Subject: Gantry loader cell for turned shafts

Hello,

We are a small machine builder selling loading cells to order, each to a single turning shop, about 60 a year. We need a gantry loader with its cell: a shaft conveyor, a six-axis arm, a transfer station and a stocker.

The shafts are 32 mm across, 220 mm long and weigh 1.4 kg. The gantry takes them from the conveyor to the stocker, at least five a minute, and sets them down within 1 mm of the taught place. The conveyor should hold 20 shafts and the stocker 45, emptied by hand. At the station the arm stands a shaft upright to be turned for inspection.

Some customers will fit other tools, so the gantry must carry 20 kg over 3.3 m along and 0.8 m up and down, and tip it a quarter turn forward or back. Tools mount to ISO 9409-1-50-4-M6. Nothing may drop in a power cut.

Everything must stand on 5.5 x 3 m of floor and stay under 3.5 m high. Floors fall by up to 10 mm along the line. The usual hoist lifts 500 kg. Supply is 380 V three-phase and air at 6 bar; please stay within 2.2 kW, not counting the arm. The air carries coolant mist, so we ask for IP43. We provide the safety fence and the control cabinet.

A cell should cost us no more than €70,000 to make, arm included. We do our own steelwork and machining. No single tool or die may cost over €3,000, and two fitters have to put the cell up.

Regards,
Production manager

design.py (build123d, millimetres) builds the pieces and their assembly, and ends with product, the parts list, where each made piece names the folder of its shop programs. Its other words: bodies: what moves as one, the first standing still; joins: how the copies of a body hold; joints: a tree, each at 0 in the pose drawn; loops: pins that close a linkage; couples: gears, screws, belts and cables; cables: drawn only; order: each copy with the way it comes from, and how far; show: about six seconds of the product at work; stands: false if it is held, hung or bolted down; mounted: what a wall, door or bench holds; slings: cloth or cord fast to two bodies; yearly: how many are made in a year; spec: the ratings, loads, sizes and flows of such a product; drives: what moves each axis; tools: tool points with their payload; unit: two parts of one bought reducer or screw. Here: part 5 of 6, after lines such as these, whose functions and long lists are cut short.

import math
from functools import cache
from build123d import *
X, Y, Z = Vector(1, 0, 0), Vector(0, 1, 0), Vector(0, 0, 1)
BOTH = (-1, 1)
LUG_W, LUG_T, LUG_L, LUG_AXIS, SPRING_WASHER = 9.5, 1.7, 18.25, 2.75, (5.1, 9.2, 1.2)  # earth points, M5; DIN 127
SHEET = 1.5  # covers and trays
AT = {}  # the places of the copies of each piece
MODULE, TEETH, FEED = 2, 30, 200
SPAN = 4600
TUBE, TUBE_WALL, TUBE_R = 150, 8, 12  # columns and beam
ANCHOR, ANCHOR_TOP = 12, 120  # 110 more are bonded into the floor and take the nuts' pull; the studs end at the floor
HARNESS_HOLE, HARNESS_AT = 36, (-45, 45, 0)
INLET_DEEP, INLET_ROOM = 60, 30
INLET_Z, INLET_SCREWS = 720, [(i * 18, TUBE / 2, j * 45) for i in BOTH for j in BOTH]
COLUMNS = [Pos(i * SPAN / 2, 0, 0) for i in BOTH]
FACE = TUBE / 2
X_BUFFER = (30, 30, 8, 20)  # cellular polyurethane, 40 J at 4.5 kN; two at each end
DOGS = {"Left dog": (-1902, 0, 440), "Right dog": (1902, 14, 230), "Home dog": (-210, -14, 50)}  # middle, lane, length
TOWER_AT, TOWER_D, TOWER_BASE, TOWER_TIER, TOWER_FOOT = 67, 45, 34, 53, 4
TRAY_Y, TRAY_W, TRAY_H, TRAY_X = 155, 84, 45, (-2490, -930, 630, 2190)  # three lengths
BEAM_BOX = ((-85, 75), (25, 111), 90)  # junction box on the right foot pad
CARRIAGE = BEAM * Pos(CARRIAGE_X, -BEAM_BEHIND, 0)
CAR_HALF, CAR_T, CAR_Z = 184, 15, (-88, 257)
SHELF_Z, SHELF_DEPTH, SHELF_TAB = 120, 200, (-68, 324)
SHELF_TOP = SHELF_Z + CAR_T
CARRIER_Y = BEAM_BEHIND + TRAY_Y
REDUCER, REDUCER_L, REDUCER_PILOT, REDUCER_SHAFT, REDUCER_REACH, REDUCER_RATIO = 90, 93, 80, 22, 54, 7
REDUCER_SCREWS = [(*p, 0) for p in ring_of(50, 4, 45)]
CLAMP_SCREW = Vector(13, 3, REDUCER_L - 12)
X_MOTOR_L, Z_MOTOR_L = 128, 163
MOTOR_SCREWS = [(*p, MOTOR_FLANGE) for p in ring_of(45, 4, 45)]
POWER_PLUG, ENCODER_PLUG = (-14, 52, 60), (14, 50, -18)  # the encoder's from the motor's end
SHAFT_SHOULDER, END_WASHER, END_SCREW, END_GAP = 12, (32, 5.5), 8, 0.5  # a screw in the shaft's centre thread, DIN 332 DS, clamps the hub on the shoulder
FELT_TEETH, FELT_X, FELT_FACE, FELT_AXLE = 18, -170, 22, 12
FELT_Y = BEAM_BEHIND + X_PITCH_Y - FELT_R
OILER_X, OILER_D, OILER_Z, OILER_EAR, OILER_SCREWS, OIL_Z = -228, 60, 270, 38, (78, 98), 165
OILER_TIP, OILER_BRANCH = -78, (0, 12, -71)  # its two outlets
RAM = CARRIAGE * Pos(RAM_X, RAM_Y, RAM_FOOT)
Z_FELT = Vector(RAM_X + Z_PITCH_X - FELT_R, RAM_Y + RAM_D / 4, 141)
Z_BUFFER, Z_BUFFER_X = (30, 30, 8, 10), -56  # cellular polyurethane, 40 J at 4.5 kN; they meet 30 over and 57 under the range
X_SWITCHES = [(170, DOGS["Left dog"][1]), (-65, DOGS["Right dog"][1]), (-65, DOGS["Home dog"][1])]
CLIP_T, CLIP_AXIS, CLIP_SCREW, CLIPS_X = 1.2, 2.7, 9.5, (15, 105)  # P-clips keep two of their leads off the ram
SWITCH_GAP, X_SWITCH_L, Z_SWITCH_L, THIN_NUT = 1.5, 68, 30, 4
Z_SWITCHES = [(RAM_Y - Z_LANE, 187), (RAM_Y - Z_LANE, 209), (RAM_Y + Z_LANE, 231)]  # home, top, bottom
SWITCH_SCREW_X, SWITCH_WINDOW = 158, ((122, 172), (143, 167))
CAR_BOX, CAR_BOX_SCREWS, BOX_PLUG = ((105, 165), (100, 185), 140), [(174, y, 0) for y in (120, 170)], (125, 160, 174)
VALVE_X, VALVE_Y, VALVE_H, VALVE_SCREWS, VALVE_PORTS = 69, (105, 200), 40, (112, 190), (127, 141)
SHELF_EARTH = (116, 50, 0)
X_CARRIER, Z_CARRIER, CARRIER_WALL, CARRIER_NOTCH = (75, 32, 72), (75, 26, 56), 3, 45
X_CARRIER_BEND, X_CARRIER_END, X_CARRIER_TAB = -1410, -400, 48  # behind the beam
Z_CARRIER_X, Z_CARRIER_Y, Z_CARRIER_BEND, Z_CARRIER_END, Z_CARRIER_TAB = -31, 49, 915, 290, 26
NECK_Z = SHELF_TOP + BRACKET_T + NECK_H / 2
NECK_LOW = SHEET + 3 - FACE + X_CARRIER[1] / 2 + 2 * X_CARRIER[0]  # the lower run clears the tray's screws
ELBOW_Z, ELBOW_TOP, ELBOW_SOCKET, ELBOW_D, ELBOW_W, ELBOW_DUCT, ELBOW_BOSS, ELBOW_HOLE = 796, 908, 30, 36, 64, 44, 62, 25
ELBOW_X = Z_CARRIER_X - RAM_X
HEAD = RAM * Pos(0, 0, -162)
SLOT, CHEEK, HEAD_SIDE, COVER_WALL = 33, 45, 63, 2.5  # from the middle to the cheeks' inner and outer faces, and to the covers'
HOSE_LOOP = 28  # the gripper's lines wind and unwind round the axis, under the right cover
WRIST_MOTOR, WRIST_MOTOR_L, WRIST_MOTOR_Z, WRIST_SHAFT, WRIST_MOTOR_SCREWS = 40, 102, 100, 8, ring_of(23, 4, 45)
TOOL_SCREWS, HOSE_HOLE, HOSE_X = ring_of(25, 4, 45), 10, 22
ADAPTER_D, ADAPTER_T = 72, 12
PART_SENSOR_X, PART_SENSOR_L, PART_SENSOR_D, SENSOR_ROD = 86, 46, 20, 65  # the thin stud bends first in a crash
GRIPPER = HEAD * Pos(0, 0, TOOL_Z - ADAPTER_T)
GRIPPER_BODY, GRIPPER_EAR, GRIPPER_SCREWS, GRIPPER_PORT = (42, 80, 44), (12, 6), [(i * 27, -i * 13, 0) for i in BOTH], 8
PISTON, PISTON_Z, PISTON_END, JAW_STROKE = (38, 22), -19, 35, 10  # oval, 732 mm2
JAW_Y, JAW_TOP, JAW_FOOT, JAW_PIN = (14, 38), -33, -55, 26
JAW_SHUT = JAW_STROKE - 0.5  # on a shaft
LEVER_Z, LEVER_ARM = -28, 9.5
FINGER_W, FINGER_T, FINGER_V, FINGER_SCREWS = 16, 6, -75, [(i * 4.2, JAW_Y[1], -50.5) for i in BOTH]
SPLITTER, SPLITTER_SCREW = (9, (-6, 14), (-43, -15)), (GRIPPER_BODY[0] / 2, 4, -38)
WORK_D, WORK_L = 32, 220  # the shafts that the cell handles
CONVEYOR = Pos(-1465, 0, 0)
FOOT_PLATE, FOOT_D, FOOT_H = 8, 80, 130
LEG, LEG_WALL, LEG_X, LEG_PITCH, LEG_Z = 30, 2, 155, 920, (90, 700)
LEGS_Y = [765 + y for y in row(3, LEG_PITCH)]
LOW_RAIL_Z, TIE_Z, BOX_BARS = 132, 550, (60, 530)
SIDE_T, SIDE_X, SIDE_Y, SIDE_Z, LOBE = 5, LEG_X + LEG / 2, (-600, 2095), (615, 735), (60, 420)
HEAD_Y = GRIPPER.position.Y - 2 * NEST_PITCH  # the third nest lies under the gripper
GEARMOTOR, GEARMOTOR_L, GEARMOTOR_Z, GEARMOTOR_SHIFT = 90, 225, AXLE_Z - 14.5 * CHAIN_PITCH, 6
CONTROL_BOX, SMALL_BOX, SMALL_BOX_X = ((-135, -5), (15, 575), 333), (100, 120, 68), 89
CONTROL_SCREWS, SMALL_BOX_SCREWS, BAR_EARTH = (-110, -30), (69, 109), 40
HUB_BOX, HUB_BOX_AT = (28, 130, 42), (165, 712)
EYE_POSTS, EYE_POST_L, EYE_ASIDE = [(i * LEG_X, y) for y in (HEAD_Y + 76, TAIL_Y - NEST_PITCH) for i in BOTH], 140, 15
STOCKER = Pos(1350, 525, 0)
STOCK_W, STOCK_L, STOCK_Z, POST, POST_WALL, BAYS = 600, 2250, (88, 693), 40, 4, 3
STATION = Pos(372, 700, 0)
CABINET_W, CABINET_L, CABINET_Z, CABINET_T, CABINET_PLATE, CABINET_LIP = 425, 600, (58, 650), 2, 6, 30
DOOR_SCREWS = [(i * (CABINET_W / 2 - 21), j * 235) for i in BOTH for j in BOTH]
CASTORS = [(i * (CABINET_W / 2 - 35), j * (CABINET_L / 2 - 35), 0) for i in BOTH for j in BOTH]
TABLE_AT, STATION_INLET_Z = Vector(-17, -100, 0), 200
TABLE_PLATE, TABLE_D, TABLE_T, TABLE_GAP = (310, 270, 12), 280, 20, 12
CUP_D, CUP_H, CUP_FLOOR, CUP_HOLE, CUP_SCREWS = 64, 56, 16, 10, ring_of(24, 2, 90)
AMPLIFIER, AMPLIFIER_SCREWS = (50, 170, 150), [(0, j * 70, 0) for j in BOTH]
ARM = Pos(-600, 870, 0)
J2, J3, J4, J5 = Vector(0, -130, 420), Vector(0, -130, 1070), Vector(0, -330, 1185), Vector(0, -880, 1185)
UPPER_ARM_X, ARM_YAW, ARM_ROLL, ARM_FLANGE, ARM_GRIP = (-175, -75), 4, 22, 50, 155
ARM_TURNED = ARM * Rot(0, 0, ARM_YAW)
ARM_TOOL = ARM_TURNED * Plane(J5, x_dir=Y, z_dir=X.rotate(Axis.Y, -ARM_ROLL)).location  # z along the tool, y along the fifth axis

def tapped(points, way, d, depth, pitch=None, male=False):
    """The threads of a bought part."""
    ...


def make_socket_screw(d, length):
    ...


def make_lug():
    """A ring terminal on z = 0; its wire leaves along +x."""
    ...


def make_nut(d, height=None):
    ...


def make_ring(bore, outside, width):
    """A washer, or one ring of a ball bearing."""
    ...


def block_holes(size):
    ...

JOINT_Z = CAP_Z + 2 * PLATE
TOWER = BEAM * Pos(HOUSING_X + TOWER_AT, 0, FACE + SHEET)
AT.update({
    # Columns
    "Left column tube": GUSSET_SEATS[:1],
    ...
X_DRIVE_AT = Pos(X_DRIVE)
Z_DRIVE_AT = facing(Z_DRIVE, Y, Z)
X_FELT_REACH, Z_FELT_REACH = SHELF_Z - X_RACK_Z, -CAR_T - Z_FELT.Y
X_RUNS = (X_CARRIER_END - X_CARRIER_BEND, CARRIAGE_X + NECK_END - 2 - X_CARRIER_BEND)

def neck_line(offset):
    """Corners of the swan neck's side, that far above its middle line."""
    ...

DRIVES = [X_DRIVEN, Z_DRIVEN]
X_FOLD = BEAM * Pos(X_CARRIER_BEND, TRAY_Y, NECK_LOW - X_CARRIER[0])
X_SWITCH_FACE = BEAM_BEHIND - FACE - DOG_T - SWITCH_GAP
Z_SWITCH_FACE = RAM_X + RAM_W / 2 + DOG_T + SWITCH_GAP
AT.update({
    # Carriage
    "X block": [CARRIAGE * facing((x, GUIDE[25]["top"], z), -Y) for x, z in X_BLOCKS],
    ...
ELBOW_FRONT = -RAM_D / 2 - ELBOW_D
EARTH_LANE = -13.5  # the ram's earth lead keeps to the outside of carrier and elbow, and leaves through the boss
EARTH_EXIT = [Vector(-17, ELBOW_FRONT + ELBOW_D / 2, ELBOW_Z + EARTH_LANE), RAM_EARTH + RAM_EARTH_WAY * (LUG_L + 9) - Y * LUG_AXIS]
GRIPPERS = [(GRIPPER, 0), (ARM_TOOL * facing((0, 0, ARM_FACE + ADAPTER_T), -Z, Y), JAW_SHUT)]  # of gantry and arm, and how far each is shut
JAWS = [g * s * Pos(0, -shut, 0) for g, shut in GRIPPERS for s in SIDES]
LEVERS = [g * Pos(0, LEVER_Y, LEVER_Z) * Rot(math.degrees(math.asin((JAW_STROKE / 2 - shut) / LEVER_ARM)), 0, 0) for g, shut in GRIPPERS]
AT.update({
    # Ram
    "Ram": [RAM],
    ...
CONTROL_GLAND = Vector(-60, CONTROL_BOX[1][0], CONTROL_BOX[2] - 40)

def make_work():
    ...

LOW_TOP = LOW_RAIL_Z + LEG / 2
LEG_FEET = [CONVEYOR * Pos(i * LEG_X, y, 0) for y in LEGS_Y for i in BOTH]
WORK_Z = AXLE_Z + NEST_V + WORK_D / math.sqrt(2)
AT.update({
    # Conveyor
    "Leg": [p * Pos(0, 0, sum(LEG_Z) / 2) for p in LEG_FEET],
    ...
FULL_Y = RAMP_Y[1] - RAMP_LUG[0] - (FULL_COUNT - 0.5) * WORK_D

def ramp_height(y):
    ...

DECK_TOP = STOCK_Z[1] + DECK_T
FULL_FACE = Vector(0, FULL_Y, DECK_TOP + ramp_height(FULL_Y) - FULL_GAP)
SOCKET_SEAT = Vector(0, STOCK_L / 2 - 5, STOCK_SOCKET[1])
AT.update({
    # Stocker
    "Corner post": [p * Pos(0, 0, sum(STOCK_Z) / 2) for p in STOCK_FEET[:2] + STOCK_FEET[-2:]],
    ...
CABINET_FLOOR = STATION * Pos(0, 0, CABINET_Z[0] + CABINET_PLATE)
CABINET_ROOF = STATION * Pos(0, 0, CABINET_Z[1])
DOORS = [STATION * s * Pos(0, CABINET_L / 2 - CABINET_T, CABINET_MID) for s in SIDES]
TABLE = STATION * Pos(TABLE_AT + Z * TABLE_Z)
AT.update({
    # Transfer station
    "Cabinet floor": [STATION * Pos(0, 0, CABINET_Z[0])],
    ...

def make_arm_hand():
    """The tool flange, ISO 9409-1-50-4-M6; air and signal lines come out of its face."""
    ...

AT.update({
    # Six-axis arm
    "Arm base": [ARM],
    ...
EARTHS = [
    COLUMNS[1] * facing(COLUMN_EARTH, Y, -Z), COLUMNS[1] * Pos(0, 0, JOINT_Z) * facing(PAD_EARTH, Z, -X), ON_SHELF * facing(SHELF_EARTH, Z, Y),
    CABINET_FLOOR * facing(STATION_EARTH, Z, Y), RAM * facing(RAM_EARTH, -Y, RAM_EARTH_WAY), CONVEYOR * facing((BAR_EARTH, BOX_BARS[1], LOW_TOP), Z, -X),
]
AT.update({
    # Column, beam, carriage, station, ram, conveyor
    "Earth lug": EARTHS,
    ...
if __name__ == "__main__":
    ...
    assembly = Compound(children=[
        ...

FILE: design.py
        *[place * make_arm_hand() for place in AT["Arm hand"]],  # Arm hand
        *[place * make_work() for place in AT["Held shaft"]],  # Held shaft
        *[place * make_lug() for place in AT["Earth lug"]],  # Earth lug
        *[place * make_ring(*SPRING_WASHER) for place in AT["Earth washer"]],  # Earth washer
        *[place * make_socket_screw(5, 10) for place in AT["Earth screw"]],  # Earth screw
        *[place * make_socket_screw(5, 12) for place in AT["Earth bolt"]],  # Earth bolt
        *[place * make_nut(5) for place in AT["Earth nut"]],  # Earth nut
    ])

# ---------------------------------------------------------------- the product

S235, C45, DC01, AL6061 = "mild steel S235", "steel C45", "steel DC01", "aluminium 6061-T6"
GREY, BEAM_GREY, CHARCOAL, DARK = "#c9c9cc paint", "#b9babd paint", "#303033 paint", "#47484c paint"
YELLOW, ORANGE, KHAKI = "#dcb93c paint", "#c85a2e paint", "#b5a57f anodised aluminium"
BLACKENED, ANODISED = "blackened steel", "clear anodised aluminium"
X_GUIDE, Z_GUIDE = "profile rail guide, size 25, with wipers and oil reservoirs", "profile rail guide, size 15, with wipers and oil reservoirs"
X_RACK_SET, Z_RACK_SET = "helical rack 24 x 24 and pinion set, module 2, hardened, with felt oiling pinion", "helical rack 20 x 20 and pinion set, module 2, hardened, with felt oiling pinion"
PLANETARY = "planetary reducer, frame 90, 7:1, 100 N m"
X_SERVO = "servo motor 220 V 750 W, 2.4 N m, 3000 rpm rated, 4500 at most, absolute encoder, 24 V brake of 3.2 N m, IP65 with its plugs"
Z_SERVO = "servo motor 220 V 1000 W, 3.2 N m, 3000 rpm rated, 4500 at most, absolute encoder, 24 V brake of 3.2 N m, IP65 with its plugs"
WRIST_SERVO = "servo motor 220 V 100 W, 0.32 N m, 6000 rpm at most, absolute encoder, 24 V brake"
STRAIN_WAVE = "strain wave reducer, size 17, high torque, 100:1, 31 N m, hollow, with crossed roller bearing"
AIR_GRIPPER = "parallel gripper with double-acting air cylinder, oval piston 38 x 22, 10 mm a jaw"
PROXIMITY = "inductive proximity switch M8 x 1, range 2, 24 V PNP, IP67"
FLANGE_UNIT = "oval flange bearing unit UCFL 204"
GEARED_MOTOR = "geared motor 220 V 120 W, frame 90, 20 N m at 15 rpm, with brake and absolute encoder"
LIGHT_BARRIER = "light barrier 24 V PNP on its post"
ROTARY_TABLE = "rotary servo actuator 130, 200 W, 18:1"
SIX_AXIS_ARM = "six-axis servo robot arm, 12 kg, with camera, blow nozzle, valve box with two-coil valve and non-return valve, lines to its tool flange, and a controller with safe zone limits"
SIGNAL_TOWER = "signal tower 24 V 3 W, three tiers"


def made(material, finish, folder):
    return {"folder": folder, "material": material, "finish": finish}


def standard(name, **more):
    return {"bought": name, **more}


def bought(name, material, finish, grams, **more):
    return {"bought": name, "material": material, "finish": finish, "grams": grams, **more}


def of(*names):
    """All copies of these pieces."""
    return [f"{name}-{k + 1}" for name in names for k in range(len(AT[name]))]


def share(name, k, parts=2):
    """The copies of a piece that belong to the k-th of several like units."""
    count = len(AT[name]) // parts
    return of(name)[k * count:(k + 1) * count]


def gripper(k, *names):
    """These pieces' copies on the gantry (0) or on the arm (1)."""
    return [copy for name in names for copy in share(name, k)]


def jaw(k):
    return [copy for name in ("Jaw", "Finger", "Finger lining", "Finger screw") for copy in share(name, k, len(JAWS))]


def point(frame, p=(0, 0, 0)):
    return [round(v, 3) for v in (frame * Pos(p)).position]


def direction(frame, way):
    return (frame * Pos(way)).position - frame.position


def joined(kind, copies, to):
    return [[copy, to, kind] for copy in copies]


def put(copies, way, travel):
    """A step of the assembly; the copies come from that way."""
    return {"put": of(copies) if isinstance(copies, str) else copies, "from": list(way), "travel": travel}


def led(copies, *moves):
    """A step with several straight moves, listed from the place outward."""
    return {"put": copies, "path": [list(m) for m in moves]}


def one_by_one(name, ways, travel):
    return [put([copy], way, travel) for copy, way in zip(of(name), ways)]


def group(name, first, *steps):
    return {"group": name, "steps": [{"put": first}, *steps]}


def hinge(name, on, frame, axis, **more):
    return {"name": name, "type": "hinge", "on": on, "moves": name, "at": point(frame), "axis": list(axis), **more}


def slide(name, on, moves, frame, axis, limits):
    return {"name": name, "type": "slide", "on": on, "moves": moves, "at": point(frame), "axis": list(axis), "range": list(limits)}


# ---------------------------------------------------------------- order of assembly


def column_steps(k):
    tube = ("Left column tube-1", "Right column tube-1")[k]
    return [
        group(f"column {k + 1}", share("Base plate", k), put([tube], Z, 50), put(share("Side gusset", k), Z, 600), put(share("Long gusset", k), Z, 600),
              put(share("Top gusset", k), -Y, 50), put(share("Top plate", k), Z, 50), put(share("Levelling screw", k), Z, 60)),
        put([f"@column {k + 1}"], Z, 130),
    ]


def drive_steps(k, axis, way):
    """Reducer, plate and pinion; the way is that from the pinion to the motor."""
    return group(
        f"{axis} drive", [f"Reducer-{k + 1}", f"Reducer output-{k + 1}", f"Reducer input-{k + 1}"],
        put(share("Drive plate", k), -way, 80), put(share("Reducer screw", k), -way, 30), put(f"{axis} pinion", -way, 50), put(share("End washer", k), -way, 30), put(share("Pinion screw", k), -way, 45))


def motor_steps(k, axis, way):
    return [put(of(f"{axis} motor", f"{axis} rotor"), way, 50), put(share("Motor screw", k), way, 30), put(share("Clamp screw", k), direction(DRIVES[k], Y), 50)]

def earth_steps(k, *way_out):
    way = direction(EARTHS[k], Z)
    moves = way_out or [way * 15]
    fixing = [led([f"Earth screw-{k + 1}"], *moves)] if k < len(AT["Earth screw"]) else [put("Earth bolt", -way, 45), put("Earth nut", way, 15)]
    return [led([f"Earth lug-{k + 1}"], *moves), led([f"Earth washer-{k + 1}"], *moves), *fixing]


def rib_steps(k):
    return [put(share("Rib", k), Z, 20), put(share("Rib front screw", k), -Y, 35), put(share("Rib foot screw", k), -Z, 35)]


FRAME_STEPS = [
    put("Levelling pad", Z, 20), *column_steps(0), *column_steps(1), put("Levelling nut", Z, 60),
    group("beam", ["Beam-1"], *one_by_one("Beam end", (-X, X), 20), put("Foot pad", -Z, 20), put("Tray bracket", -Z, 20),
          *[put([strip], -Y, 20) for strip in of("Rail strip")], put("Rack strip", Z, 20), put("Right rack strip", Z, 20), put("Top stop", Z, 20)),
    put(["@beam"], Z, 50), put("Bolt sleeve", -Z, 20), put("Front bolt", -Z, 60), put("Rear washer", Z, 20), put("Rear bolt", Z, 50),
    put("Floor anchor", Z, 130), put("Anchor washer", Z, 30), put("Anchor nut", Z, 30),  # the floor is drilled through the levelling screws once the frame stands level
    put("X rail", -Y, 50), put("X rail screw", -Y, 40), put("X block", -X, 2400),
    *[put([rack], -Y, 40) for rack in of("X rack", "X rack end")], put("X rack screw", Z, 40),
    put(of(*DOGS), -Y, 50), put("Dog screw", -Y, 30), put("Front stop", -Y, 20), put("Front stop screw", -Y, 100),
    put(share("X buffer", 0), X, 20), put(share("X buffer", 1), -X, 20),
    put("Left tray", Z, 60), put("Middle tray", Z, 60), put("Right tray", Z, 60), put("Tray screw", Z, 30), put("Beam box", Z, 30), put("Beam box screw", Z, 30), put("Inlet", Y, 20), put("Inlet screw", Y, 20),
    *earth_steps(0), *earth_steps(1),
]
HEAD_STEPS = group(
    "head", ["Drive cheek-1"], put(of("Wave housing", "Wave output", "Wave input"), X, 50), put("Wave screw", X, 20),
    group("wrist motor", of("Wrist motor", "Wrist rotor"), put("Small pulley", -X, 30), put("Small pulley screw", Y, 15)),
    put(["@wrist motor"], X, 40), put("Wrist motor screw", -X, 20), put("Swivel body", X, 60), put("Output screw", X, 40),
    group("hub", ["Swivel hub-1"], put("Hose bush", -X, 20)), put(["@hub"], X, 20), put("Hub screw", X, 20), put(of("Bearing outer ring", "Bearing inner ring"), X, 15),
    group("head block", ["Head block-1"], put(share("Cheek dowel", 0), -X, 20), put(share("Cheek dowel", 1), X, 20), put(of("Head dowel", "Head diamond pin"), Z, 20)),
    put(["@head block"], X, 120), put(share("Cheek screw", 0), -X, 25),
    put("Bearing cheek", X, 30), put(share("Cheek screw", 1), X, 25),
    put("Large pulley", -X, 20), put("Large pulley screw", -X, 20), {"put": ["Belt-1"], "in_place": "wound"},  # it slides on with the large pulley
    put("Head cover", -X, 25), put("Motor cover", X, 35), put(share("Head cover screw", 0), -X, 30), put(share("Head cover screw", 1), X, 30))
RAM_STEPS = group(
    "ram", ["Ram-1"], put("Ram foot", -Z, 20), put(of("Ram foot screw", "Ram foot bolt"), -Z, 35), put("Z rail", Y, 40), put("Z rail screw", Y, 30),
    HEAD_STEPS, put(["@head"], -Z, 30), put("Head screw", Z, 25), put("Z block", Z, 1300), put("Z rack", -X, 30), put("Z rack screw", Y, 40), put("Z dog", X, 20), put("Z dog screw", X, 25),
    put("Ram cap", Z, 20), put(of("Ram cap screw", "Ram cap bolt"), Z, 35), *one_by_one("Z buffer", (Z, -Z), 15))
CARRIAGE_STEPS = [
    group("carriage", ["Carriage plate-1"], put(share("Block dowel", 0), Y, 15), put(share("Block dowel", 1), -Y, 15), put("Shelf", Y, 20), put("Shelf screw", -Y, 35),
          *[put(share(name, k), X * i, 20) for k, i in enumerate(BOTH) for name in ("Striker", "Striker screw")],
          put(of("Felt axle", "Felt pinion"), -Z, 20), put(of("Z felt axle", "Z felt pinion"), -Y, 20), *rib_steps(1),
          put("X switch", -Y, 70), put(share("X switch nut", 0), Y, 45), put(share("X switch nut", 1), -Y, 25), put("Clip", -Y, 10), put("Clip screw", -Y, 15),
          RAM_STEPS, put(["@ram"], -Y, 40), put("Z block screw", Y, 30),
          put("Jack block", Y, 20), put("Jack block screw", Y, 35),
          drive_steps(1, "Z", Y), led(["@Z drive"], -X * 5, Y * 80), put(share("Drive washer", 1), Y, 10), put(share("Drive screw", 1), Y, 35),
          put(["Jack nut-2"], -X, 10), put("Z jack screw", -X, 50),
          *rib_steps(0)),
    put(["@carriage"], -Y, 400), put("X block screw", -Y, 30),
    drive_steps(0, "X", Z), led(["@X drive"], -Y * 5, Z * 200), put(share("Drive washer", 0), Z, 10), put(share("Drive screw", 0), Z, 35), put(["Jack nut-1"], -Y, 10), put("X jack screw", -Y, 65),
    *motor_steps(0, "X", Z), *motor_steps(1, "Z", Y),
    group("oiler bracket", ["Oiler bracket-1"], put("Oiler nut", -Z, 10), put("Oil grommet", -X, 10)), put(["@oiler bracket"], -X, 20), put("Oiler bracket screw", -X, 20), put("Oiler", Z, 80), put("Oiler screw", Z, 20),
    put("Z stop", -Y, 70), put("Z stop screw", -Y, 85),
    group("switches", ["Switch bracket-1"], put("Z switch", X, 35), put(share("Z switch nut", 0), -X, 25), put(share("Z switch nut", 1), X, 25)), put(["@switches"], X, 20), put("Switch bracket screw", -Y, 20),
    put("Valve", Z, 60), put("Valve screw", Z, 60), put("Carriage box", Z, 30), put("Carriage box screw", Z, 20), *earth_steps(2),
    put("Channel", Z, 20), put("Channel screw", Z, 20), put("Swan neck", Z, 80), put("Neck insert", Z, 10), put("Neck screw", Z, 25), put("Neck nut", -Z, 15),
    {"put": ["X carrier-1"], "in_place": "threaded"}, led(of("X tab screw"), Z * 65, Y * 120), put("X grip screw", Z, 15),  # the chain is unrolled in its tray
    group("Z bracket", ["Z bracket-1"], put("Chain support", Y, 30), put("Z tab nut", -Y, 10)), put(["@Z bracket"], Z, 20), put("Z bracket screw", Z, 20),
    group("elbow", ["Elbow-1"], put("Elbow insert", Y, 10)), put(["@elbow"], -Y, 20), put("Elbow screw", -Y, 50), *earth_steps(4),
    put("Z carrier", Z, 40), put("Z tab screw", Y, 12), put("Z grip screw", -Y, 40),
    group("cover", ["Cover-1"], put("Cover lid", Z, 10)), put(["@cover"], -Y, 230), put(share("Cover screw", 0), -X, 20), put(share("Cover screw", 1), X, 20),
    put("End housing", Z, 160), put("Housing screw", Z, 20), put(of("Tower base", "Green lens", "Yellow lens", "Red lens"), Z, 20), put("Tower screw", Z, 20),
]


def finger_steps(k):
    side = direction(JAWS[k], Y)
    finger, lining, screws = (share(name, k, len(JAWS)) for name in ("Finger", "Finger lining", "Finger screw"))
    return [group(f"finger {k + 1}", finger, put(lining, -side, 20)), put([f"@finger {k + 1}"], side, 20), put(screws, side, 20)]


def gripper_steps(k):
    """On the gantry's tool flange, or on the arm's."""
    down = direction(GRIPPERS[k][0], -Z)
    fingers = finger_steps(2 * k) + finger_steps(2 * k + 1)
    return [
        group(f"adapter {k + 1}", share("Adapter", k), put(share("Tool dowel", k), -down, 15)), put([f"@adapter {k + 1}"], down, 20), put(share("Adapter screw", k), down, 25),
        group(f"gripper {k + 1}", gripper(k, "Gripper body", "Jaw switch", "Piston", "Lever", "Jaw"), *fingers), put([f"@gripper {k + 1}"], down, 20), put(share("Gripper screw", k), down, 25),
    ]


GRIPPER_STEPS = [*gripper_steps(0), put("Splitter", X, 15), put("Splitter screw", X, 20), put("Sensor rod", X, 15), put("Sensor rod nut", X, 65), put("Part sensor", X, 15)]


def axle_steps(k, name):
    """An axle with its sprockets and bearings, dropped in between the side plates."""
    ends = [(of("Large sprocket")[2 * k + n], of("Unit housing")[2 * k + n], of("Unit ring")[2 * k + n], X * i) for n, i in enumerate(BOTH)]
    return [
        group(name, of(name), put(of("Axle key")[2 * k:2 * k + 2], Z, 10), *[step for wheel, housing, ring, way in ends for step in (put([wheel], way, 160), put([housing, ring], way, 80))],
              put(of("Sprocket screw")[2 * k:2 * k + 2], Z, 20), put(share("Unit set screw", k), Z, 20)),
        put(["@" + name], Z, 130), put(share("Unit bolt", 2 * k, 4), -X, 40), put(share("Unit bolt", 2 * k + 1, 4), X, 40),
        put(share("Unit nut", 2 * k, 4), X, 20), put(share("Unit nut", 2 * k + 1, 4), -X, 20),
    ]


def feet_steps(foot):
    return [group(foot, of(foot), put(foot + " nut", Z, 70)), put(["@" + foot], -Z, 60)]


CONVEYOR_STEPS = [
    group("conveyor", of("Leg"), put(of("Cross bar") + ["Box bar-3"], Y, 35), put("Low rail", Z, 35), put(of("Box bar")[:2], Z, 35), put(of("Leg plate")[:len(LEG_FEET)], -Z, 20),
          led(of("Chain skid"), Z * 20, Y * 150), put("Chain guide", Z, 20), put("Left side plate", -X, 20), put("Right side plate", X, 20), *one_by_one("End plate", (-Y, Y), 20), put(of("Leg plate")[len(LEG_FEET):], Z, 20),
          *feet_steps("Conveyor foot")),
    put(["@conveyor"], -Y, 100), put("Foot anchor", Z, 25), *[led(of("Foot anchor nut")[k::2], Z * 16, X * (70 * i)) for k, i in enumerate(BOTH)],
    *axle_steps(0, "Head axle"), *axle_steps(1, "Tail axle"),
    put(of("Gearmotor", "Gearmotor shaft"), X, 60), put("Gearmotor screw", -X, 25), put(["Axle key-5"], Z, 10), put("Small sprocket", -X, 40), put(of("Sprocket screw")[4:], Z, 20),
    {"put": of("Conveyor chain", "Drive chain"), "in_place": "wound"}, put("Guard spacer", -X, 15), put("Chain guard", -X, 55), put("Guard screw", -X, 15),
    put("Control box", -X, 200), put("Motor gland", -Y, 15), put("Terminal box", Z, 30), put("Box screw", -Z, 50), *earth_steps(5), put("Button box", -X, 15), put("Button box screw", -X, 40),
    put(of("Eye post", "Eye"), Z, 20), put("Shaft blank", Z, 40),
]
STOCKER_STEPS = [
    group("stocker", of("Corner post"), put("Bottom rail", Z, 45), put(of("Tie")[:BAYS + 1], Z, 45), put("Middle post", Z, 20), put("Top rail", Z, 45), put(of("Tie")[BAYS + 1:], Z, 45),
          put(of("End panel", "Socket panel"), Z, 600), put("End rail", Z, 45), put("Post plate", -Z, 20), put("Deck", Z, 20), put("Ramp", Z, 20), put("Kerb", Z, 20), put("Fence post", Z, 20), *feet_steps("Stocker foot")),
    put(["@stocker"], -Y, 100), put("Full switch", Z, 20), *one_by_one("Full switch nut", (-Z, Z), 65), put("Stocker socket", Y, 20), put("Stocker socket nut", -Y, 20),
    *[step for k, (front, way) in enumerate((("Left front panel", -X), ("Right front panel", X)))
      for step in (put(of(front) + share("Side panel", k), way, 20), put(share("Floor stay", k), way, 20), put(share("Panel screw", k) + share("Stay screw", k), way, 20))],
    *[put([fence], Z, 40) for fence in of("Long fence")], put("End fence", Z, 40), put("Fence screw", Z, 20),
    *[put(share(name, k), Y * (i * j), 20) for k, i in enumerate(BOTH) for name, j in (("Post bolt", 1), ("Post nut", -1), ("Corner bolt", 1), ("Corner nut", -1))],
]
DOOR_NUTS = [(nut, f"Cabinet side-{1 + (place.position.X > STATION.position.X)}") for nut, place in zip(of("Door nut"), AT["Door nut"])]
STATION_STEPS = [
    group("station", ["Cabinet floor-1"],
          *[group(side, [side], *[put([nut], direction(DOORS[n // len(DOOR_SCREWS)], -Y), 10) for n, (nut, seat) in enumerate(DOOR_NUTS) if seat == side]) for side in of("Cabinet side")],
          *[put(["@" + side], Z, 20) for side in of("Cabinet side")], put(share("Sill", 0), Z, 25), put("Cabinet roof", Z, 20), put(share("Sill", 1), -Z, 25),
          put("Hood end", Z, 20), put("Hood", Z, 160), put("Castor", -Z, 20),
          *[led([nut], Z * 40, X * (-p[0] / 3), Y * (p[1] / 2)) for nut, p in zip(of("Castor nut"), CASTORS)], *earth_steps(3, Z * 40, Y * 200), led(["Amplifier-1"], Z * 25, -Y * 400), put("Amplifier screw", -Z, 20)),
    put(["@station"], -Y, 100), put("Roof gland", Z, 15), put("Pillar", Z, 20), put("Pillar foot screw", -Z, 30),
    group("indexer", ["Table plate-1"], put(of("Indexer", "Indexer flange"), -Z, 40), put("Indexer screw", Z, 30)), put(["@indexer"], Z, 140), put("Pillar screw", Z, 35),
    group("table", ["Table-1"], put("Cup", Z, 20), put("Cup screw", -Z, 40)), put(["@table"], Z, 20), put("Table screw", Z, 70),
    group("rear door", ["Rear door-1"], put("Station inlet", Y, 20), put("Station inlet screw", Y, 25), put("Station inlet nut", -Y, 15)),
    put("Front door", -Y, 20), put(["@rear door"], Y, 20), put(share("Door screw", 0), -Y, 15), put(share("Door screw", 1), Y, 15),
]
ARM_STEPS = [
    put("Arm anchor", Z, 40), put(of("Arm base", "Arm turret", "Upper arm", "Arm elbow", "Arm box", "Arm fitting", "Forearm", "Arm camera", "Arm nozzle", "Arm wrist", "Arm hand"), Z, 40),
    put("Arm anchor nut", Z, 25), *gripper_steps(1), put("Held shaft", direction(ARM_TOOL, Y), 140),
]

# ---------------------------------------------------------------- joins

STATION_JOINS = [
    *[[bar, f"Leg-{2 * LEGS_Y.index(round(place.position.Y)) + n}", "weld"] for bar, place in [*zip(of("Cross bar"), AT["Cross bar"]), ("Box bar-3", AT["Box bar"][2])] for n in (1, 2)],
    *[[rail, f"Leg-{k + n}", "weld"] for k, rail in enumerate(of("Low rail")) for n in (1, 3)],
    *[[bar, rail, "weld"] for bar in of("Box bar")[:2] for rail in share("Low rail", 0)],
    *[[plate, leg, "weld"] for plate, leg in zip(of("Leg plate"), of("Leg"))],
    *[j for k, side in enumerate(of("Left side plate", "Right side plate")) for j in joined("weld", of("Leg")[k::2] + of("End plate") + of("Leg plate")[len(LEG_FEET) + k::2], side)],
    *[[guide, bar, "weld"] for guide in of("Chain guide") for bar in of("Cross bar")[-len(LEGS_Y):]],
    *[j for k in (0, 1) for j in joined("weld", share("Chain skid", k), f"Cross bar-{3 + k}")],
    *[[shaft, chain, "rests"] for shaft in of("Shaft blank") for chain in of("Conveyor chain")],
    *[j for k in (0, 1) for rail in (f"Bottom rail-{k + 1}", f"Top rail-{k + 1}") for j in joined("weld", of("Corner post")[k::2] + of("Middle post")[k::2], rail)],
    *[[post, tie, "weld"] for tie, k in (("Tie-1", 0), ("End rail-1", 0), ("End panel-1", 0), (f"Tie-{BAYS + 1}", 1), ("End rail-2", 1), ("Socket panel-1", 1)) for post in share("Corner post", k)],
    *[j for k in (1, 2) for j in joined("weld", of("Tie")[1:BAYS], f"Bottom rail-{k}") + joined("weld", of("Tie")[BAYS + 1:] + ["Deck-1"], f"Top rail-{k}")],
    *[[plate, seat, "weld"] for plate, seat in zip(of("Post plate"), share("Corner post", 0) + of("Bottom rail") * (BAYS - 1) + share("Corner post", 1))],
    *joined("weld", of("Ramp", "Kerb", "Fence post"), "Deck-1"),
    *[j for side in of("Cabinet side") for j in joined("weld", of("Cabinet floor", "Cabinet roof"), side)],
    *joined("weld", share("Sill", 0), "Cabinet floor-1"), *joined("weld", share("Sill", 1), "Cabinet roof-1"), *[[nut, side, "press"] for nut, side in DOOR_NUTS],
    *joined("weld", of("Hood end"), "Cabinet roof-1"), *joined("weld", of("Hood end"), "Hood-1"),
]
GANTRY_JOINS = [
    *[j for k, tube in enumerate(("Left column tube-1", "Right column tube-1"))
      for j in joined("weld", [c for n in ("Base plate", "Top plate", "Side gusset", "Long gusset", "Top gusset") for c in share(n, k)], tube)
      + joined("weld", share("Side gusset", k) + share("Long gusset", k), f"Base plate-{k + 1}") + joined("weld", share("Top gusset", k), f"Top plate-{k + 1}")],
    *joined("weld", of("Beam end", "Foot pad", "Rail strip", "Rack strip", "Right rack strip", "Top stop", "Tray bracket"), "Beam-1"),
    ["Cover lid-1", "Cover-1", "weld"], ["Reducer input-1", "X rotor-1", "clamp"], ["Reducer input-2", "Z rotor-1", "clamp"],
    *joined("press", of("Head dowel", "Head diamond pin", "Cheek dowel"), "Head block-1"), *[[dowel, adapter, "press"] for dowel, adapter in zip(of("Tool dowel"), of("Adapter"))],
    *joined("press", of("Block dowel"), "Carriage plate-1"), ["Chain support-1", "Z bracket-1", "weld"],
    ["Bearing inner ring-1", "Swivel hub-1", "press"], ["Hose bush-1", "Swivel hub-1", "snap"],
    *[[lining, finger, "glue"] for lining, finger in zip(of("Finger lining"), of("Finger"))],
    *joined("press", of("Oiler nut"), "Oiler bracket-1"), *joined("press", of("Z tab nut"), "Z bracket-1"),
    *joined("press", of("Neck insert"), "Swan neck-1"), *joined("press", of("Elbow insert"), "Elbow-1"),  # knurled, and melted in
]

# ---------------------------------------------------------------- cables


def on(body, frame, *corners):
    """Corners (x, y, z) or (x, y, z, radius) of a cable's way."""
    return [(body, Vector(point(frame, c[:3])), c[3] if len(c) > 3 else 0) for c in corners]


def cable(d, corners, finish="black rubber"):
    """Runs straight from corner to corner, with bends of three diameters or more."""
    ways = [(b[1] - a[1]).normalized() for a, b in zip(corners, corners[1:])]
    stops = [(corners[0][0], corners[0][1], ways[0])]
    for (body, at, radius), before, after in zip(corners[1:], ways, ways[1:]):
        back = max(radius, 3.1 * d) * math.tan(math.radians(before.get_angle(after)) / 2)
        stops += [stop for stop in ((body, at - before * back, before), (body, at + after * back, after)) if back > 0.5 or stop[2] is after]
    stops.append((corners[-1][0], corners[-1][1], ways[-1]))
    kept = [stop for stop, last in zip(stops, [None] + stops) if not last or (stop[1] - last[1]).length > 1]
    return {"d": d, "finish": finish, "through": [[body, [round(v, 2) for v in at], [round(v, 4) for v in way]] for body, at, way in kept]}


def to_carriage(lane):
    """From the junction box along the tray, through the X carrier and the swan neck."""
    r, floor = X_CARRIER[0], SHEET + 9 - FACE - NECK_LOW + X_CARRIER[0]
    box, end = SPAN / 2 + BEAM_BOX[0][0] - 12 - X_CARRIER_BEND, X_RUNS[0]
    return (on("frame", X_FOLD * Pos(0, lane, 0), (box, 0, -r), (box - 40, 0, -r), (box - 140, 0, floor), (end + 180, 0, floor), (end + 80, 0, -r), (-r, 0, -r, r), (-r, 0, r, r))
            + on("carriage", CARRIAGE, *[(x, CARRIER_Y + lane, z, radius) for x, z, radius in neck_line(0)[::-1]]))


def drop(u):
    """Where a cable hangs in the ram."""
    return 1.5 + 0.75 * u


def to_head(u, v):
    """Through the Z carrier, the elbow and the ram; u and v are its place in the carrier."""
    r, middle = Z_CARRIER[0], ELBOW_FRONT + ELBOW_D / 2
    return (on("carriage", CARRIAGE, (Z_CARRIER_X + u, Z_CARRIER_Y + v, Z_CARRIER_BEND + r + v, r + v), (Z_CARRIER_X + u, Z_CARRIER_Y - 2 * r - v, Z_CARRIER_BEND + r + v, r + v))
            + on("ram", RAM, (ELBOW_X + u, middle - v, ELBOW_Z + u, 32 - u), (v, middle - v, ELBOW_Z + u), (v, drop(u), ELBOW_Z + u)))


def to_gripper(u, v, side, wall, high, lane):
    """Past the wrist motor, once round the axis in a layer of its own under the right cover, and through the hub; the lane is its place in the hose hole."""
    r, (x, y) = HOSE_LOOP, lane
    z = 1.2 - (x - HOSE_X)
    loop = [(side * 23, high), (side * 23, 70), (side * r, 40), (side * r, -r, r), (-side * r, -r, r), (-side * r, r), (y, r), (y, z)]
    return (to_head(u, v) + on("ram", HEAD, (v, drop(u), high + 10), (20, side * 23, high), *[(wall, *c) for c in loop])
            + on("swivel", HEAD, (x, y, z)))


def local(*corners):
    return on("carriage", CARRIAGE, *corners)


def from_eye(x, y, lane):
    return on("frame", CONVEYOR, (x, y, SIDE_Z[1] - 5 - FOOT_PLATE), (x, y, EYE_LEAD_Z), (lane, y, EYE_LEAD_Z))


def earth_lead(k, body, *corners):
    """From a lug to the earth terminal of a connector or box; the corners are in the lug's frame."""
    return cable(4, on(body, EARTHS[k], (LUG_L, 0, LUG_AXIS), *corners), GREEN_YELLOW)


def lane_y(name):
    return CARRIER_Y + LANES[name]


EYE_LEAD_Z, BEHIND_LEG = 650, LEGS_Y[0] + LEG / 2 + 4
LANES = {"x power": -28, "z power": -19, "x encoder": -11, "wrist power": -4, "wrist encoder": 2.5, "z encoder": 9.5, "air": 18, "bus": 27}
HOSE_LANES, LEAD_LANE = [(HOSE_X - 1.3, j * 2.2) for j in BOTH], (HOSE_X + 2.7, 0)
X_PLUGS = [point(X_DRIVE_AT * Pos(0, 0, REDUCER_L), p) for p in (Vector(POWER_PLUG) - Z * 12, Vector(ENCODER_PLUG) + Z * (X_MOTOR_L - 10))]
Z_PLUGS = [point(Z_DRIVE_AT * Pos(0, 0, REDUCER_L) * Rot(0, 0, 180), p) for p in (Vector(POWER_PLUG) + Z * 12, Vector(ENCODER_PLUG) + Z * (Z_MOTOR_L + 10))]
OVER_MOTOR = {-4: 254, 4: 261}  # heights at which the Z carrier's two layers cross the carriage
WINDOW_Z, BOX_FRONT = sum(SWITCH_WINDOW[1]) / 2, CAR_BOX[1][0]
WRIST_PLUG = (WRIST_MOTOR_L - SLOT - 28, WRIST_MOTOR_Z + WRIST_MOTOR / 2 + 5.5)
SPLITTER_X, JAW_LEAD = SPLITTER_SCREW[0] + SPLITTER[0], (GRIPPER_BODY[0] / 2 + 2, 24, PISTON_Z)
BLUE, GREEN_YELLOW = "#2f6fd0 plastic", "#8fb032 plastic"
LEAD_Y, OIL_BEHIND = -CAR_T - CLIP_AXIS, SHELF_DEPTH - 12

GANTRY_CABLES = [
    cable(26, on("frame", COLUMNS[1], (0, FACE + INLET_ROOM, INLET_Z), (0, -15, INLET_Z), (0, -15, 1000), (*HARNESS_AT[:2], 1500), (*HARNESS_AT[:2], JOINT_Z + BEAM_BOX[2] / 2))),  # nine lines in a braided sleeve
    *[cable(d, to_carriage(LANES[name]) + local((x, lane_y(name), NECK_Z), (x, lane_y(name), 232), (x, y, 232), (x, y, z)), finish)
      for name, d, (x, y, z), finish in zip(("x power", "x encoder"), (8, 6), X_PLUGS, ("black rubber", "black rubber"))],
    cable(8, to_carriage(LANES["z power"]) + local((-115, lane_y("z power"), NECK_Z), (-115, lane_y("z power"), Z_PLUGS[0][2]), (Z_PLUGS[0][0], lane_y("z power"), Z_PLUGS[0][2]), Z_PLUGS[0])),
    cable(6, to_carriage(LANES["z encoder"]) + local((-130, lane_y("z encoder"), NECK_Z), (-90, lane_y("z encoder"), Z_PLUGS[1][2]), (Z_PLUGS[1][0], lane_y("z encoder"), Z_PLUGS[1][2]), Z_PLUGS[1])),
    *[cable(d, to_carriage(LANES[name]) + local((Z_CARRIER_X - 8, lane_y(name), NECK_Z), (Z_CARRIER_X - 8, lane_y(name), OVER_MOTOR[v]), (Z_CARRIER_X - 8, Z_CARRIER_Y + v, OVER_MOTOR[v]))
            + to_head(-8, v) + on("ram", HEAD, (v, drop(-8), WRIST_PLUG[1]), (WRIST_PLUG[0], v - 1, WRIST_PLUG[1])))
      for name, d, v in (("wrist power", 6, 4), ("wrist encoder", 5, -4))],
    cable(8, to_carriage(LANES["air"]) + local((VALVE_X, lane_y("air"), NECK_Z), (VALVE_X, VALVE_Y[1] + 18, NECK_Z)), BLUE),
    cable(7, to_carriage(LANES["bus"]) + local((50, lane_y("bus"), NECK_Z), (50, lane_y("bus"), 262), (50, BOX_PLUG[1], 262), (50, BOX_PLUG[1], SHELF_TOP + BOX_PLUG[2]), (BOX_PLUG[0] - 32, BOX_PLUG[1], SHELF_TOP + BOX_PLUG[2]))),
    *[cable(4, local((VALVE_X, y, SHELF_TOP + VALVE_H + 16), (VALVE_X, y, z), (Z_CARRIER_X + 1, y, z), (Z_CARRIER_X + 1, Z_CARRIER_Y + v, z))
            + to_gripper(1, v, -v / 4, wall, 123, lane) + on("swivel", GRIPPER, (*lane, -GRIPPER_PORT)), BLUE)
      for y, (v, z), wall, lane in zip(VALVE_PORTS, OVER_MOTOR.items(), (CHEEK + 3.5, CHEEK + 8), HOSE_LANES)],
    cable(3, local((CAR_BOX[0][0], 113, 268), (Z_CARRIER_X + 8, 113, 268), (Z_CARRIER_X + 8, Z_CARRIER_Y, 268)) + to_gripper(8, 0, 1, CHEEK + 12.5, 127, LEAD_LANE)
          + on("swivel", GRIPPER, (*LEAD_LANE, SPLITTER[2][1]))),
    cable(3, on("swivel", GRIPPER, (SPLITTER_X, 4, -24), (45, 4, -24), (65, 0, 0), (PART_SENSOR_X + 1, 0, 0))),
    *[cable(3, local((x, X_SWITCH_FACE - X_SWITCH_L, z), (x, -42, z), *([(x + 25, -42, z), (x + 55, LEAD_Y, z), (up, LEAD_Y, z)] if x < up else [(up, -42, z), (up, -42, 90), (up, LEAD_Y, 120)]),
                     (up, LEAD_Y, WINDOW_Z), (up, BOX_FRONT, WINDOW_Z))) for (x, z), up in zip(X_SWITCHES, (142, 128, 135))],
    *[cable(3, local((Z_SWITCH_FACE + Z_SWITCH_L, y, z), (x, y, z), (x, y, WINDOW_Z), (x, BOX_FRONT, WINDOW_Z))) for (y, z), x in zip(Z_SWITCHES, (156.5, 160, 163.5))],
    cable(2.5, on("swivel", GRIPPER, JAW_LEAD, (JAW_LEAD[0], SPLITTER[1][1], PISTON_Z))),
    cable(4, local((VALVE_X, 168, SHELF_TOP + VALVE_H), (VALVE_X, 168, 215), (CAR_BOX[0][0], 168, 215))),
    cable(4, local((OILER_X, FELT_Y, OILER_Z + OILER_TIP), (OILER_X, FELT_Y, OIL_Z), (FELT_X, FELT_Y, OIL_Z), (FELT_X, FELT_Y, SHELF_TOP)), "clear"),
    cable(4, local((OILER_X, FELT_Y + OILER_BRANCH[1], OILER_Z + OILER_BRANCH[2]), (OILER_X, OIL_BEHIND, OILER_Z + OILER_BRANCH[2]), (FELT_X, OIL_BEHIND, Z_FELT.Z),
                   (Z_FELT.X, OIL_BEHIND, Z_FELT.Z), (Z_FELT.X, 0, Z_FELT.Z)), "clear"),
    cable(5, on("frame", TOWER, (0, TOWER_D / 2, 15), (0, 70, 15), (-50, TRAY_Y, 15), (-50, TRAY_Y, BEAM_BOX[2] - TUBE - SHEET))),
]
SMALL_BOX_TOP, CONTROL_RIGHT, GLAND_Z = LOW_TOP + SMALL_BOX[2], CONTROL_BOX[0][1], LOW_TOP + CONTROL_GLAND.Z
STATION_CABLES = [
    cable(8, on("frame", CONVEYOR, *[(CONTROL_GLAND.X, y, z) for y, z in ((HEAD_Y + GEARMOTOR / 2 - 2, GEARMOTOR_Z), (-300, GEARMOTOR_Z), (-150, GLAND_Z), (CONTROL_GLAND.Y + 10, GLAND_Z))])),
    *[cable(4, from_eye(x, y, lane) + on("frame", CONVEYOR, (lane, BEHIND_LEG, EYE_LEAD_Z), (down, BEHIND_LEG, EYE_LEAD_Z), (down, BEHIND_LEG, low), (down, BOX_BARS[0], low), (SMALL_BOX_X + SMALL_BOX[0] / 2, BOX_BARS[0], low)))
      for (x, y), lane, down, low in zip(EYE_POSTS[:2], (116, 124), (163, 155), (LOW_TOP + 8, LOW_TOP + 16))],
    *[cable(4, from_eye(x, y, lane) + on("frame", CONVEYOR, (lane, LEGS_Y[2] + 40, EYE_LEAD_Z), (lane, LEGS_Y[2] + 40, SMALL_BOX_TOP))) for (x, y), lane in zip(EYE_POSTS[2:], (124, 132))],
    cable(6, on("frame", CONVEYOR, (SMALL_BOX_X - SMALL_BOX[0] / 2, BOX_BARS[0], LOW_TOP + 30), (CONTROL_RIGHT, BOX_BARS[0], LOW_TOP + 30))),
    cable(6, on("frame", CONVEYOR, (SMALL_BOX_X, LEGS_Y[2] - SMALL_BOX[1] / 2, LOW_TOP + 8), (SMALL_BOX_X, BOX_BARS[1], LOW_TOP + 8), (CONTROL_RIGHT, BOX_BARS[1], LOW_TOP + 30))),
    cable(4, on("frame", CONVEYOR, (-SIDE_X - 12, HUB_BOX_AT[0], HUB_BOX_AT[1] - HUB_BOX[2] / 2), (-SIDE_X - 12, HUB_BOX_AT[0], 595), (-126, HUB_BOX_AT[0], 595), (-126, HUB_BOX_AT[0], LOW_TOP + CONTROL_BOX[2]))),
    cable(7, on("frame", CABINET_ROOF * Pos(TABLE_AT), (0, 30, 60), (0, 75, 60), (0, 75, -100)) + on("frame", CABINET_FLOOR, (0, -25, 250), (0, -25, AMPLIFIER[2]))),
    cable(10, on("frame", STATION, (0, CABINET_L / 2 + INLET_ROOM, STATION_INLET_Z), (0, AMPLIFIER[1] / 2, STATION_INLET_Z))),
    cable(3, on("frame", STOCKER, (0, FULL_Y, FULL_FACE.Z - X_SWITCH_L), (0, FULL_Y, SOCKET_SEAT.Z), (0, SOCKET_SEAT.Y - 12, SOCKET_SEAT.Z))),
    *[cable(4, on("j6", GRIPPERS[1][0], (*lane, ADAPTER_T), (*lane, -GRIPPER_PORT)), BLUE) for lane in HOSE_LANES],
    cable(2.5, on("j6", GRIPPERS[1][0], (*LEAD_LANE, ADAPTER_T), (*LEAD_LANE, PISTON_Z), JAW_LEAD)),
    # The arm's dress hoses bow out round the third and the second axis, and keep bends of 3.5 diameters or more over their ranges
    cable(26, on("j2", ARM_TURNED, (-165, -85, 990), (-265, -80, 1185, 100), (-140, -390, 1215, 100)) + on("j3", ARM_TURNED, (-45, -310, 1145))),
    cable(22, on("j1", ARM_TURNED, (-115, 20, 290), (-260, 115, 205, 85), (-255, -210, 410, 85)) + on("j2", ARM_TURNED, (-168, -72, 540))),
]
EARTH_LEADS = [
    earth_lead(0, "frame", (32, 0, LUG_AXIS), (67, 0, 26)), earth_lead(1, "frame", (26, 0, LUG_AXIS), (53, 0, 26)), earth_lead(2, "carriage", (BOX_FRONT - SHELF_EARTH[1], 0, LUG_AXIS)),
    earth_lead(3, "frame", (60, 0, LUG_AXIS), (60, 35, 136), (120 + INLET_ROOM, 35, 136)), earth_lead(5, "frame", (BAR_EARTH - CONTROL_RIGHT, 0, LUG_AXIS)),
    cable(4, local((CAR_BOX[0][0], 106, 268), (Z_CARRIER_X + EARTH_LANE, 106, 268), (Z_CARRIER_X + EARTH_LANE, Z_CARRIER_Y, 268)) + to_head(EARTH_LANE, 0)[:3]
          + on("ram", RAM, *map(tuple, EARTH_EXIT)) + on("ram", EARTHS[4], (LUG_L, 0, LUG_AXIS)), GREEN_YELLOW),
]
TOOL_POINT = Vector(point(GRIPPER, (0, 0, FINGER_V)))
PICK = (CONVEYOR.position.X - TOOL_POINT.X, WORK_Z - TOOL_POINT.Z)
RAMP_UNDER_TOOL = DECK_TOP + ramp_height(TOOL_POINT.Y - STOCKER.position.Y)
PLACE = (STOCKER.position.X - TOOL_POINT.X, RAMP_UNDER_TOOL + 1 + WORK_D / 2 - TOOL_POINT.Z)
ARM_LINKS = ("Arm base", "Arm turret", "Upper arm", "Arm elbow", "Forearm", "Arm wrist", "Arm hand")
GRIPPER_CASE = ("Adapter", "Adapter screw", "Tool dowel", "Gripper body", "Gripper screw", "Jaw switch")
JAW_GRIP = JAW_SHUT - 0.1
TURN = 360 / FEED  # degrees of a pinion for one mm
JAW_FORCE = 439  # N on the piston at 6 bar


def jaw_joints(k, name, on):
    frame, shut = GRIPPERS[k]
    limits = (-shut, JAW_STROKE - shut)
    return [
        slide(name + "jaws", on, name + "front jaw", frame * Pos(0, 0, PISTON_Z), direction(frame, Y), limits),
        slide(name + "rear jaw", on, name + "rear jaw", frame * Pos(0, JAW_PIN - shut, JAW_TOP), direction(frame, -Y), limits),
        hinge(name + "lever", on, LEVERS[k], direction(frame, X)),
    ]

def over_cup(lift):
    """The arm's angles that hold its shaft upright, so far over the floor of the station's cup."""
    x, y, z = TABLE.position - ARM.position + Z * (TABLE_T + CUP_FLOOR + WORK_L / 2 + lift)
    out, up, upper, fore = math.hypot(x, y) - ARM_GRIP + J2.Y, z - J2.Z, (J3 - J2).length, J5 - J3
    span = math.hypot(out, up)
    rise = math.atan2(up, out) + math.acos((upper**2 + span**2 - fore.length**2) / (2 * upper * span))
    pitch = math.degrees(math.atan2(fore.Z, -fore.Y) - math.atan2(up - upper * math.sin(rise), out - upper * math.cos(rise)))
    lean = 90 - math.degrees(rise)
    return {"j1": math.degrees(math.atan2(x, -y)) - ARM_YAW, "j2": lean, "j3": pitch - lean, "j4": ARM_ROLL - 90, "j5": pitch - 90, "j6": 90}


def jaw_loops(k, name):
    """The lever's balls slide in the sockets of piston and rear jaw."""
    frame = GRIPPERS[k][0]
    return [{"between": [name + body, name + "lever"], "type": "slot", "at": point(LEVERS[k], (0, 0, j * LEVER_ARM)), "axis": list(direction(frame, X)), "along": list(direction(frame, Z))}
            for body, j in (("front jaw", 1), ("rear jaw", -1))]


product = {
    "name": "Two-column gantry loader with its cell",
    "yearly": 60,
    "pieces": {
        "Left column tube": made(S235, GREY, "left_column_tube"),
        "Right column tube": made(S235, GREY, "right_column_tube"),
        "Base plate": made(S235, GREY, "base_plate"),
        "Side gusset": made(S235, GREY, "side_gusset"),
        "Long gusset": made(S235, GREY, "long_gusset"),
        "Top gusset": made(S235, GREY, "top_gusset"),
        "Top plate": made(S235, GREY, "top_plate"),
        "Levelling pad": made(C45, BLACKENED, "levelling_pad"),
        "Levelling screw": made(C45, BLACKENED, "levelling_screw"),
        "Levelling nut": standard("ISO4032 M24", finish=BLACKENED),
        "Floor anchor": bought("resin anchor stud M12, drawn above the floor", "steel", BLACKENED, 105, threads=tapped([(0, 0, ANCHOR_TOP)], -Z, ANCHOR, 40, male=True)),
        "Anchor washer": standard("ISO7089 M12", finish=BLACKENED),
        "Anchor nut": standard("ISO4032 M12", finish=BLACKENED),
        "Inlet": bought("modular heavy-duty connector, keyed, 400 V 16 A, with air coupling", "aluminium", "grey paint", 450),
        "Inlet screw": standard("ISO4762 M5x12"),
        "Beam": made(S235, BEAM_GREY, "beam"),
        "Beam end": made(S235, BEAM_GREY, "beam_end"),
        "Foot pad": made(S235, CHARCOAL, "foot_pad"),
        "Rail strip": made(S235, BEAM_GREY, "rail_strip"),
        "Rack strip": made(S235, GREY, "rack_strip"),
        "Right rack strip": made(S235, GREY, "right_rack_strip"),
        "Top stop": made(S235, GREY, "top_stop"),
        "Tray bracket": made(S235, CHARCOAL, "tray_bracket"),
        "Front bolt": standard("ISO4762 M16x50", finish=BLACKENED),
        "Bolt sleeve": bought("hardened spacer sleeve 17 x 28 x 10", "steel", BLACKENED, 30),
        "Rear bolt": standard("ISO4762 M16x40"),
        "Rear washer": standard("ISO7089 M16"),
        "X rail": bought(X_GUIDE, "bearing steel", "ground steel", 13480),
        "X rail screw": standard("ISO4762 M6x20", finish="zinc steel"),
        "X rack": bought(X_RACK_SET, "hardened steel", "dark grey steel", 4040),
        "X rack end": bought(X_RACK_SET, "hardened steel", "dark grey steel", 640),
        "X rack screw": standard("ISO4762 M6x25"),
        "Front stop": made(S235, "zinc steel", "front_stop"),
        "Front stop screw": standard("ISO4762 M8x90"),
        "X buffer": bought("cellular polyurethane buffer 30 x 30, 40 J, stud M8 x 20", "foam", "black rubber", 30, threads=tapped([(0, 0, 0)], -Z, *X_BUFFER[2:], male=True)),
        "Left dog": made(S235, "zinc steel", "left_dog"),
        "Right dog": made(S235, "zinc steel", "right_dog"),
        "Home dog": made(S235, "zinc steel", "short_dog"),
        "Dog screw": standard("ISO10642 M4x16"),
        "End housing": made(DC01, GREY, "end_housing"),
        "Housing screw": standard("ISO7380 M5x10"),
        "Tower screw": standard("ISO7380 M5x12"),
        "Tower base": bought(SIGNAL_TOWER, "PC", "white plastic", 70),
        "Green lens": bought(SIGNAL_TOWER, "PC", "#1d5a34 plastic", 40),
        "Yellow lens": bought(SIGNAL_TOWER, "PC", "#d9c24a plastic", 40),
        "Red lens": bought(SIGNAL_TOWER, "PC", "#8c1f2c plastic", 40),
        "Left tray": made(DC01, GREY, "left_tray"),
        "Middle tray": made(DC01, GREY, "middle_tray"),
        "Right tray": made(DC01, GREY, "right_tray"),
        "Tray screw": standard("ISO7380 M5x12"),
        "Beam box": bought("junction box 160 x 86 x 90, IP65, with terminals and glands", "aluminium", "grey paint", 900),
        "Beam box screw": standard("ISO4762 M5x12"),
        "X block": bought(X_GUIDE, "bearing steel", "ground steel", 510, threads=tapped(block_holes(25), -Z, 6, 8)),
        "X block screw": standard("ISO4762 M6x22"),
        "Carriage plate": made(AL6061, ANODISED, "carriage_plate"),
        "Block dowel": standard("ISO2338 6x16"),
        "Shelf": made(AL6061, ANODISED, "shelf"),
        "Rib": made(AL6061, ANODISED, "rib"),
        "Shelf screw": standard("ISO4762 M6x25"),
        "Rib front screw": standard("ISO4762 M6x25"),
        "Rib foot screw": standard("ISO4762 M6x25"),
        "Striker": made(S235, "zinc steel", "striker"),
        "Striker screw": standard("ISO10642 M5x16"),
        "Drive plate": made(AL6061, "black anodised aluminium", "drive_plate"),
        "Drive screw": standard("ISO4762 M6x25"),
        "Drive washer": standard("ISO7089 M6"),
        "Reducer": bought(PLANETARY, "aluminium", "bright aluminium", 2300, threads=tapped(REDUCER_SCREWS, Z, 6, 12) + tapped([(x, y, REDUCER_L) for x, y, _ in MOTOR_SCREWS], -Z, 6, 12)),
        "Reducer output": bought(PLANETARY, "alloy steel", "bright steel", 900, threads=tapped([(0, 0, -REDUCER_REACH)], Z, END_SCREW, 19)),
        "Reducer input": bought(PLANETARY, "alloy steel", "bright steel", 250, threads=tapped([CLAMP_SCREW - Y * 3.75], -Y, 4, 10)),
        "Clamp screw": standard("ISO4762 M4x12"),
        "Reducer screw": standard("ISO4762 M6x16"),
        "X motor": bought(X_SERVO, "aluminium", "black paint", 2400),
        "X rotor": bought(X_SERVO, "steel", "bright steel", 750),
        "Z motor": bought(Z_SERVO, "aluminium", "black paint", 3100),
        "Z rotor": bought(Z_SERVO, "steel", "bright steel", 1000),
        "Motor screw": standard("ISO4762 M6x20"),
        "X pinion": bought(X_RACK_SET, "hardened steel", "blackened steel", 730),
        "Z pinion": bought(Z_RACK_SET, "hardened steel", "blackened steel", 800),
        "End washer": bought("shaft end washer 32 x 5.5, countersunk for M8", "steel C45", BLACKENED, 30),
        "Pinion screw": standard("ISO10642 M8x20"),
        "X jack screw": standard("ISO4017 M6x60"),
        "Z jack screw": standard("ISO4017 M6x45"),
        "Jack nut": standard("ISO4032 M6"),
        "Jack block": made(S235, BLACKENED, "jack_block"),
        "Jack block screw": standard("ISO4762 M5x25"),
        "Felt axle": bought(X_RACK_SET, "steel", "zinc steel", 55, threads=tapped([(0, 0, X_FELT_REACH)], Z, 8, CAR_T, male=True)),
        "Felt pinion": bought(X_RACK_SET, "felt", "#303030 felt", 10),
        "Z felt axle": bought(Z_RACK_SET, "steel", "zinc steel", 85, threads=tapped([(0, 0, Z_FELT_REACH)], Z, 8, CAR_T, male=True)),
        "Z felt pinion": bought(Z_RACK_SET, "felt", "#303030 felt", 10),
        "Oiler bracket": made(DC01, "zinc steel", "oiler_bracket"),
        "Oiler bracket screw": standard("ISO7380 M5x12"),
        "Oil grommet": bought("grommet 5 x 10", "rubber", "black rubber", 1),
        "Oiler": bought("piston lubricator 120 cm3, battery driven, two outlets", "PA6", "black plastic", 360),
        "Oiler nut": standard("CLINCH M4"),
        "Oiler screw": standard("ISO4762 M4x8"),
        "Z stop": made(S235, BLACKENED, "z_stop"),
        "Z stop screw": standard("ISO4762 M8x70"),
        "Z block": bought(Z_GUIDE, "bearing steel", "ground steel", 180, threads=tapped(block_holes(15), -Z, 4, 5)),
        "Z block screw": standard("ISO4762 M4x14"),
        "X switch": bought(PROXIMITY + ", long", "brass", "nickel", 25, threads=tapped([(0, 0, 0)], Z, 8, X_SWITCH_L, 1, True)),
        "Z switch": bought(PROXIMITY + ", short", "brass", "nickel", 14, threads=tapped([(0, 0, 0)], Z, 8, Z_SWITCH_L, 1, True)),
        "X switch nut": standard("ISO4035 M8x1"),
        "Z switch nut": standard("ISO4035 M8x1"),
        "Clip": bought("nylon P-clip 3 mm, 10 wide, M4", "PA6", "black plastic", 0.5),
        "Clip screw": standard("ISO7380 M4x10"),
        "Switch bracket": made(DC01, "zinc steel", "switch_bracket"),
        "Switch bracket screw": standard("ISO7380 M5x12"),
        "Carriage box": bought("fieldbus I/O box 24 V, 12 inputs, 2 outputs, IP67, keyed M8 sockets", "PA6-GF30", "black plastic", 480),
        "Carriage box screw": standard("ISO4762 M5x12"),
        "Valve": bought("solenoid valve 5/2, two coils, 24 V 1 W, IP65, with non-return valve, pressure switch, silencers and push-in fittings", "aluminium", "bright aluminium", 170),
        "Valve screw": standard("ISO4762 M4x50"),
        "Cover": made(DC01, GREY, "cover"),
        "Cover lid": made(DC01, GREY, "cover_lid"),
        "Cover screw": standard("ISO7380 M5x10"),
        "Channel": made(DC01, "zinc steel", "channel"),
        "Channel screw": standard("ISO7380 M5x12"),
        "Swan neck": made("PA12", "black plastic", "swan_neck"),
        "Neck insert": standard("INSERT M4x5"),
        "Neck screw": standard("ISO7380 M5x20"),
        "Neck nut": standard("ISO4032 M5"),
        "X carrier": bought("drag chain 72 x 32, R75, with dividers and strain relief at both ends", "PA6-GF30", "black plastic", 1900),
        "X tab screw": standard("ISO7380 M5x20"),
        "X grip screw": standard("ISO7380 M4x8"),
        "Z bracket": made(DC01, "zinc steel", "z_bracket"),
        "Chain support": made(DC01, "zinc steel", "chain_support"),
        "Z bracket screw": standard("ISO7380 M5x12"),
        "Z carrier": bought("drag chain 56 x 26, R75, with strain relief at both ends", "PA6-GF30", "black plastic", 620),
        "Z tab nut": standard("CLINCH M4"),
        "Z tab screw": standard("ISO7380 M4x10"),
        "Ram": made("aluminium 6063-T6", ANODISED, "ram"),
        "Z rail": bought(Z_GUIDE, "bearing steel", "ground steel", 1830),
        "Z rail screw": standard("ISO4762 M4x16"),
        "Z rack": bought(Z_RACK_SET, "hardened steel", "grey steel", 3080),
        "Z rack screw": standard("ISO4762 M5x25"),
        "Ram cap": made(S235, "zinc steel", "ram_cap"),
        "Ram cap screw": standard("ISO7380 M5x25"),
        "Ram cap bolt": standard("ISO7380 M8x30"),
        "Ram foot": made(AL6061, ANODISED, "ram_foot"),
        "Ram foot screw": standard("ISO10642 M5x20"),
        "Ram foot bolt": standard("ISO10642 M8x30"),
        "Z buffer": bought("cellular polyurethane buffer 30 x 30, 40 J, stud M8 x 10", "foam", "black rubber", 26, threads=tapped([(0, 0, 0)], -Z, *Z_BUFFER[2:], male=True)),
        "Z dog": made(S235, "zinc steel", "z_dog"),
        "Z dog screw": standard("ISO10642 M4x16"),
        "Elbow": made("PA12", ORANGE, "elbow"),
        "Elbow insert": standard("INSERT M4x5"),
        "Elbow screw": standard("ISO7380 M4x40"),
        "Z grip screw": standard("ISO7380 M4x35"),
        "Head block": made(AL6061, ORANGE, "head_block"),
        "Head screw": standard("ISO4762 M6x20"),
        "Head dowel": standard("ISO2338 5x16"),
        "Head diamond pin": bought("diamond locating pin, small head 5 x 7, shank 6 m6 x 9, hardened and ground", "hardened steel", "bright steel", 2.6),
        "Drive cheek": made(AL6061, ORANGE, "drive_cheek"),
        "Bearing cheek": made(AL6061, ORANGE, "bearing_cheek"),
        "Cheek screw": standard("ISO4762 M5x16"),
        "Cheek dowel": standard("ISO2338 5x16"),
        "Head cover": made("PA12", ORANGE, "head_cover"),
        "Motor cover": made("PA12", ORANGE, "motor_cover"),
        "Head cover screw": standard("ISO4762 M3x16"),
        "Wave housing": bought(STRAIN_WAVE, "alloy steel", "grey steel", 680),
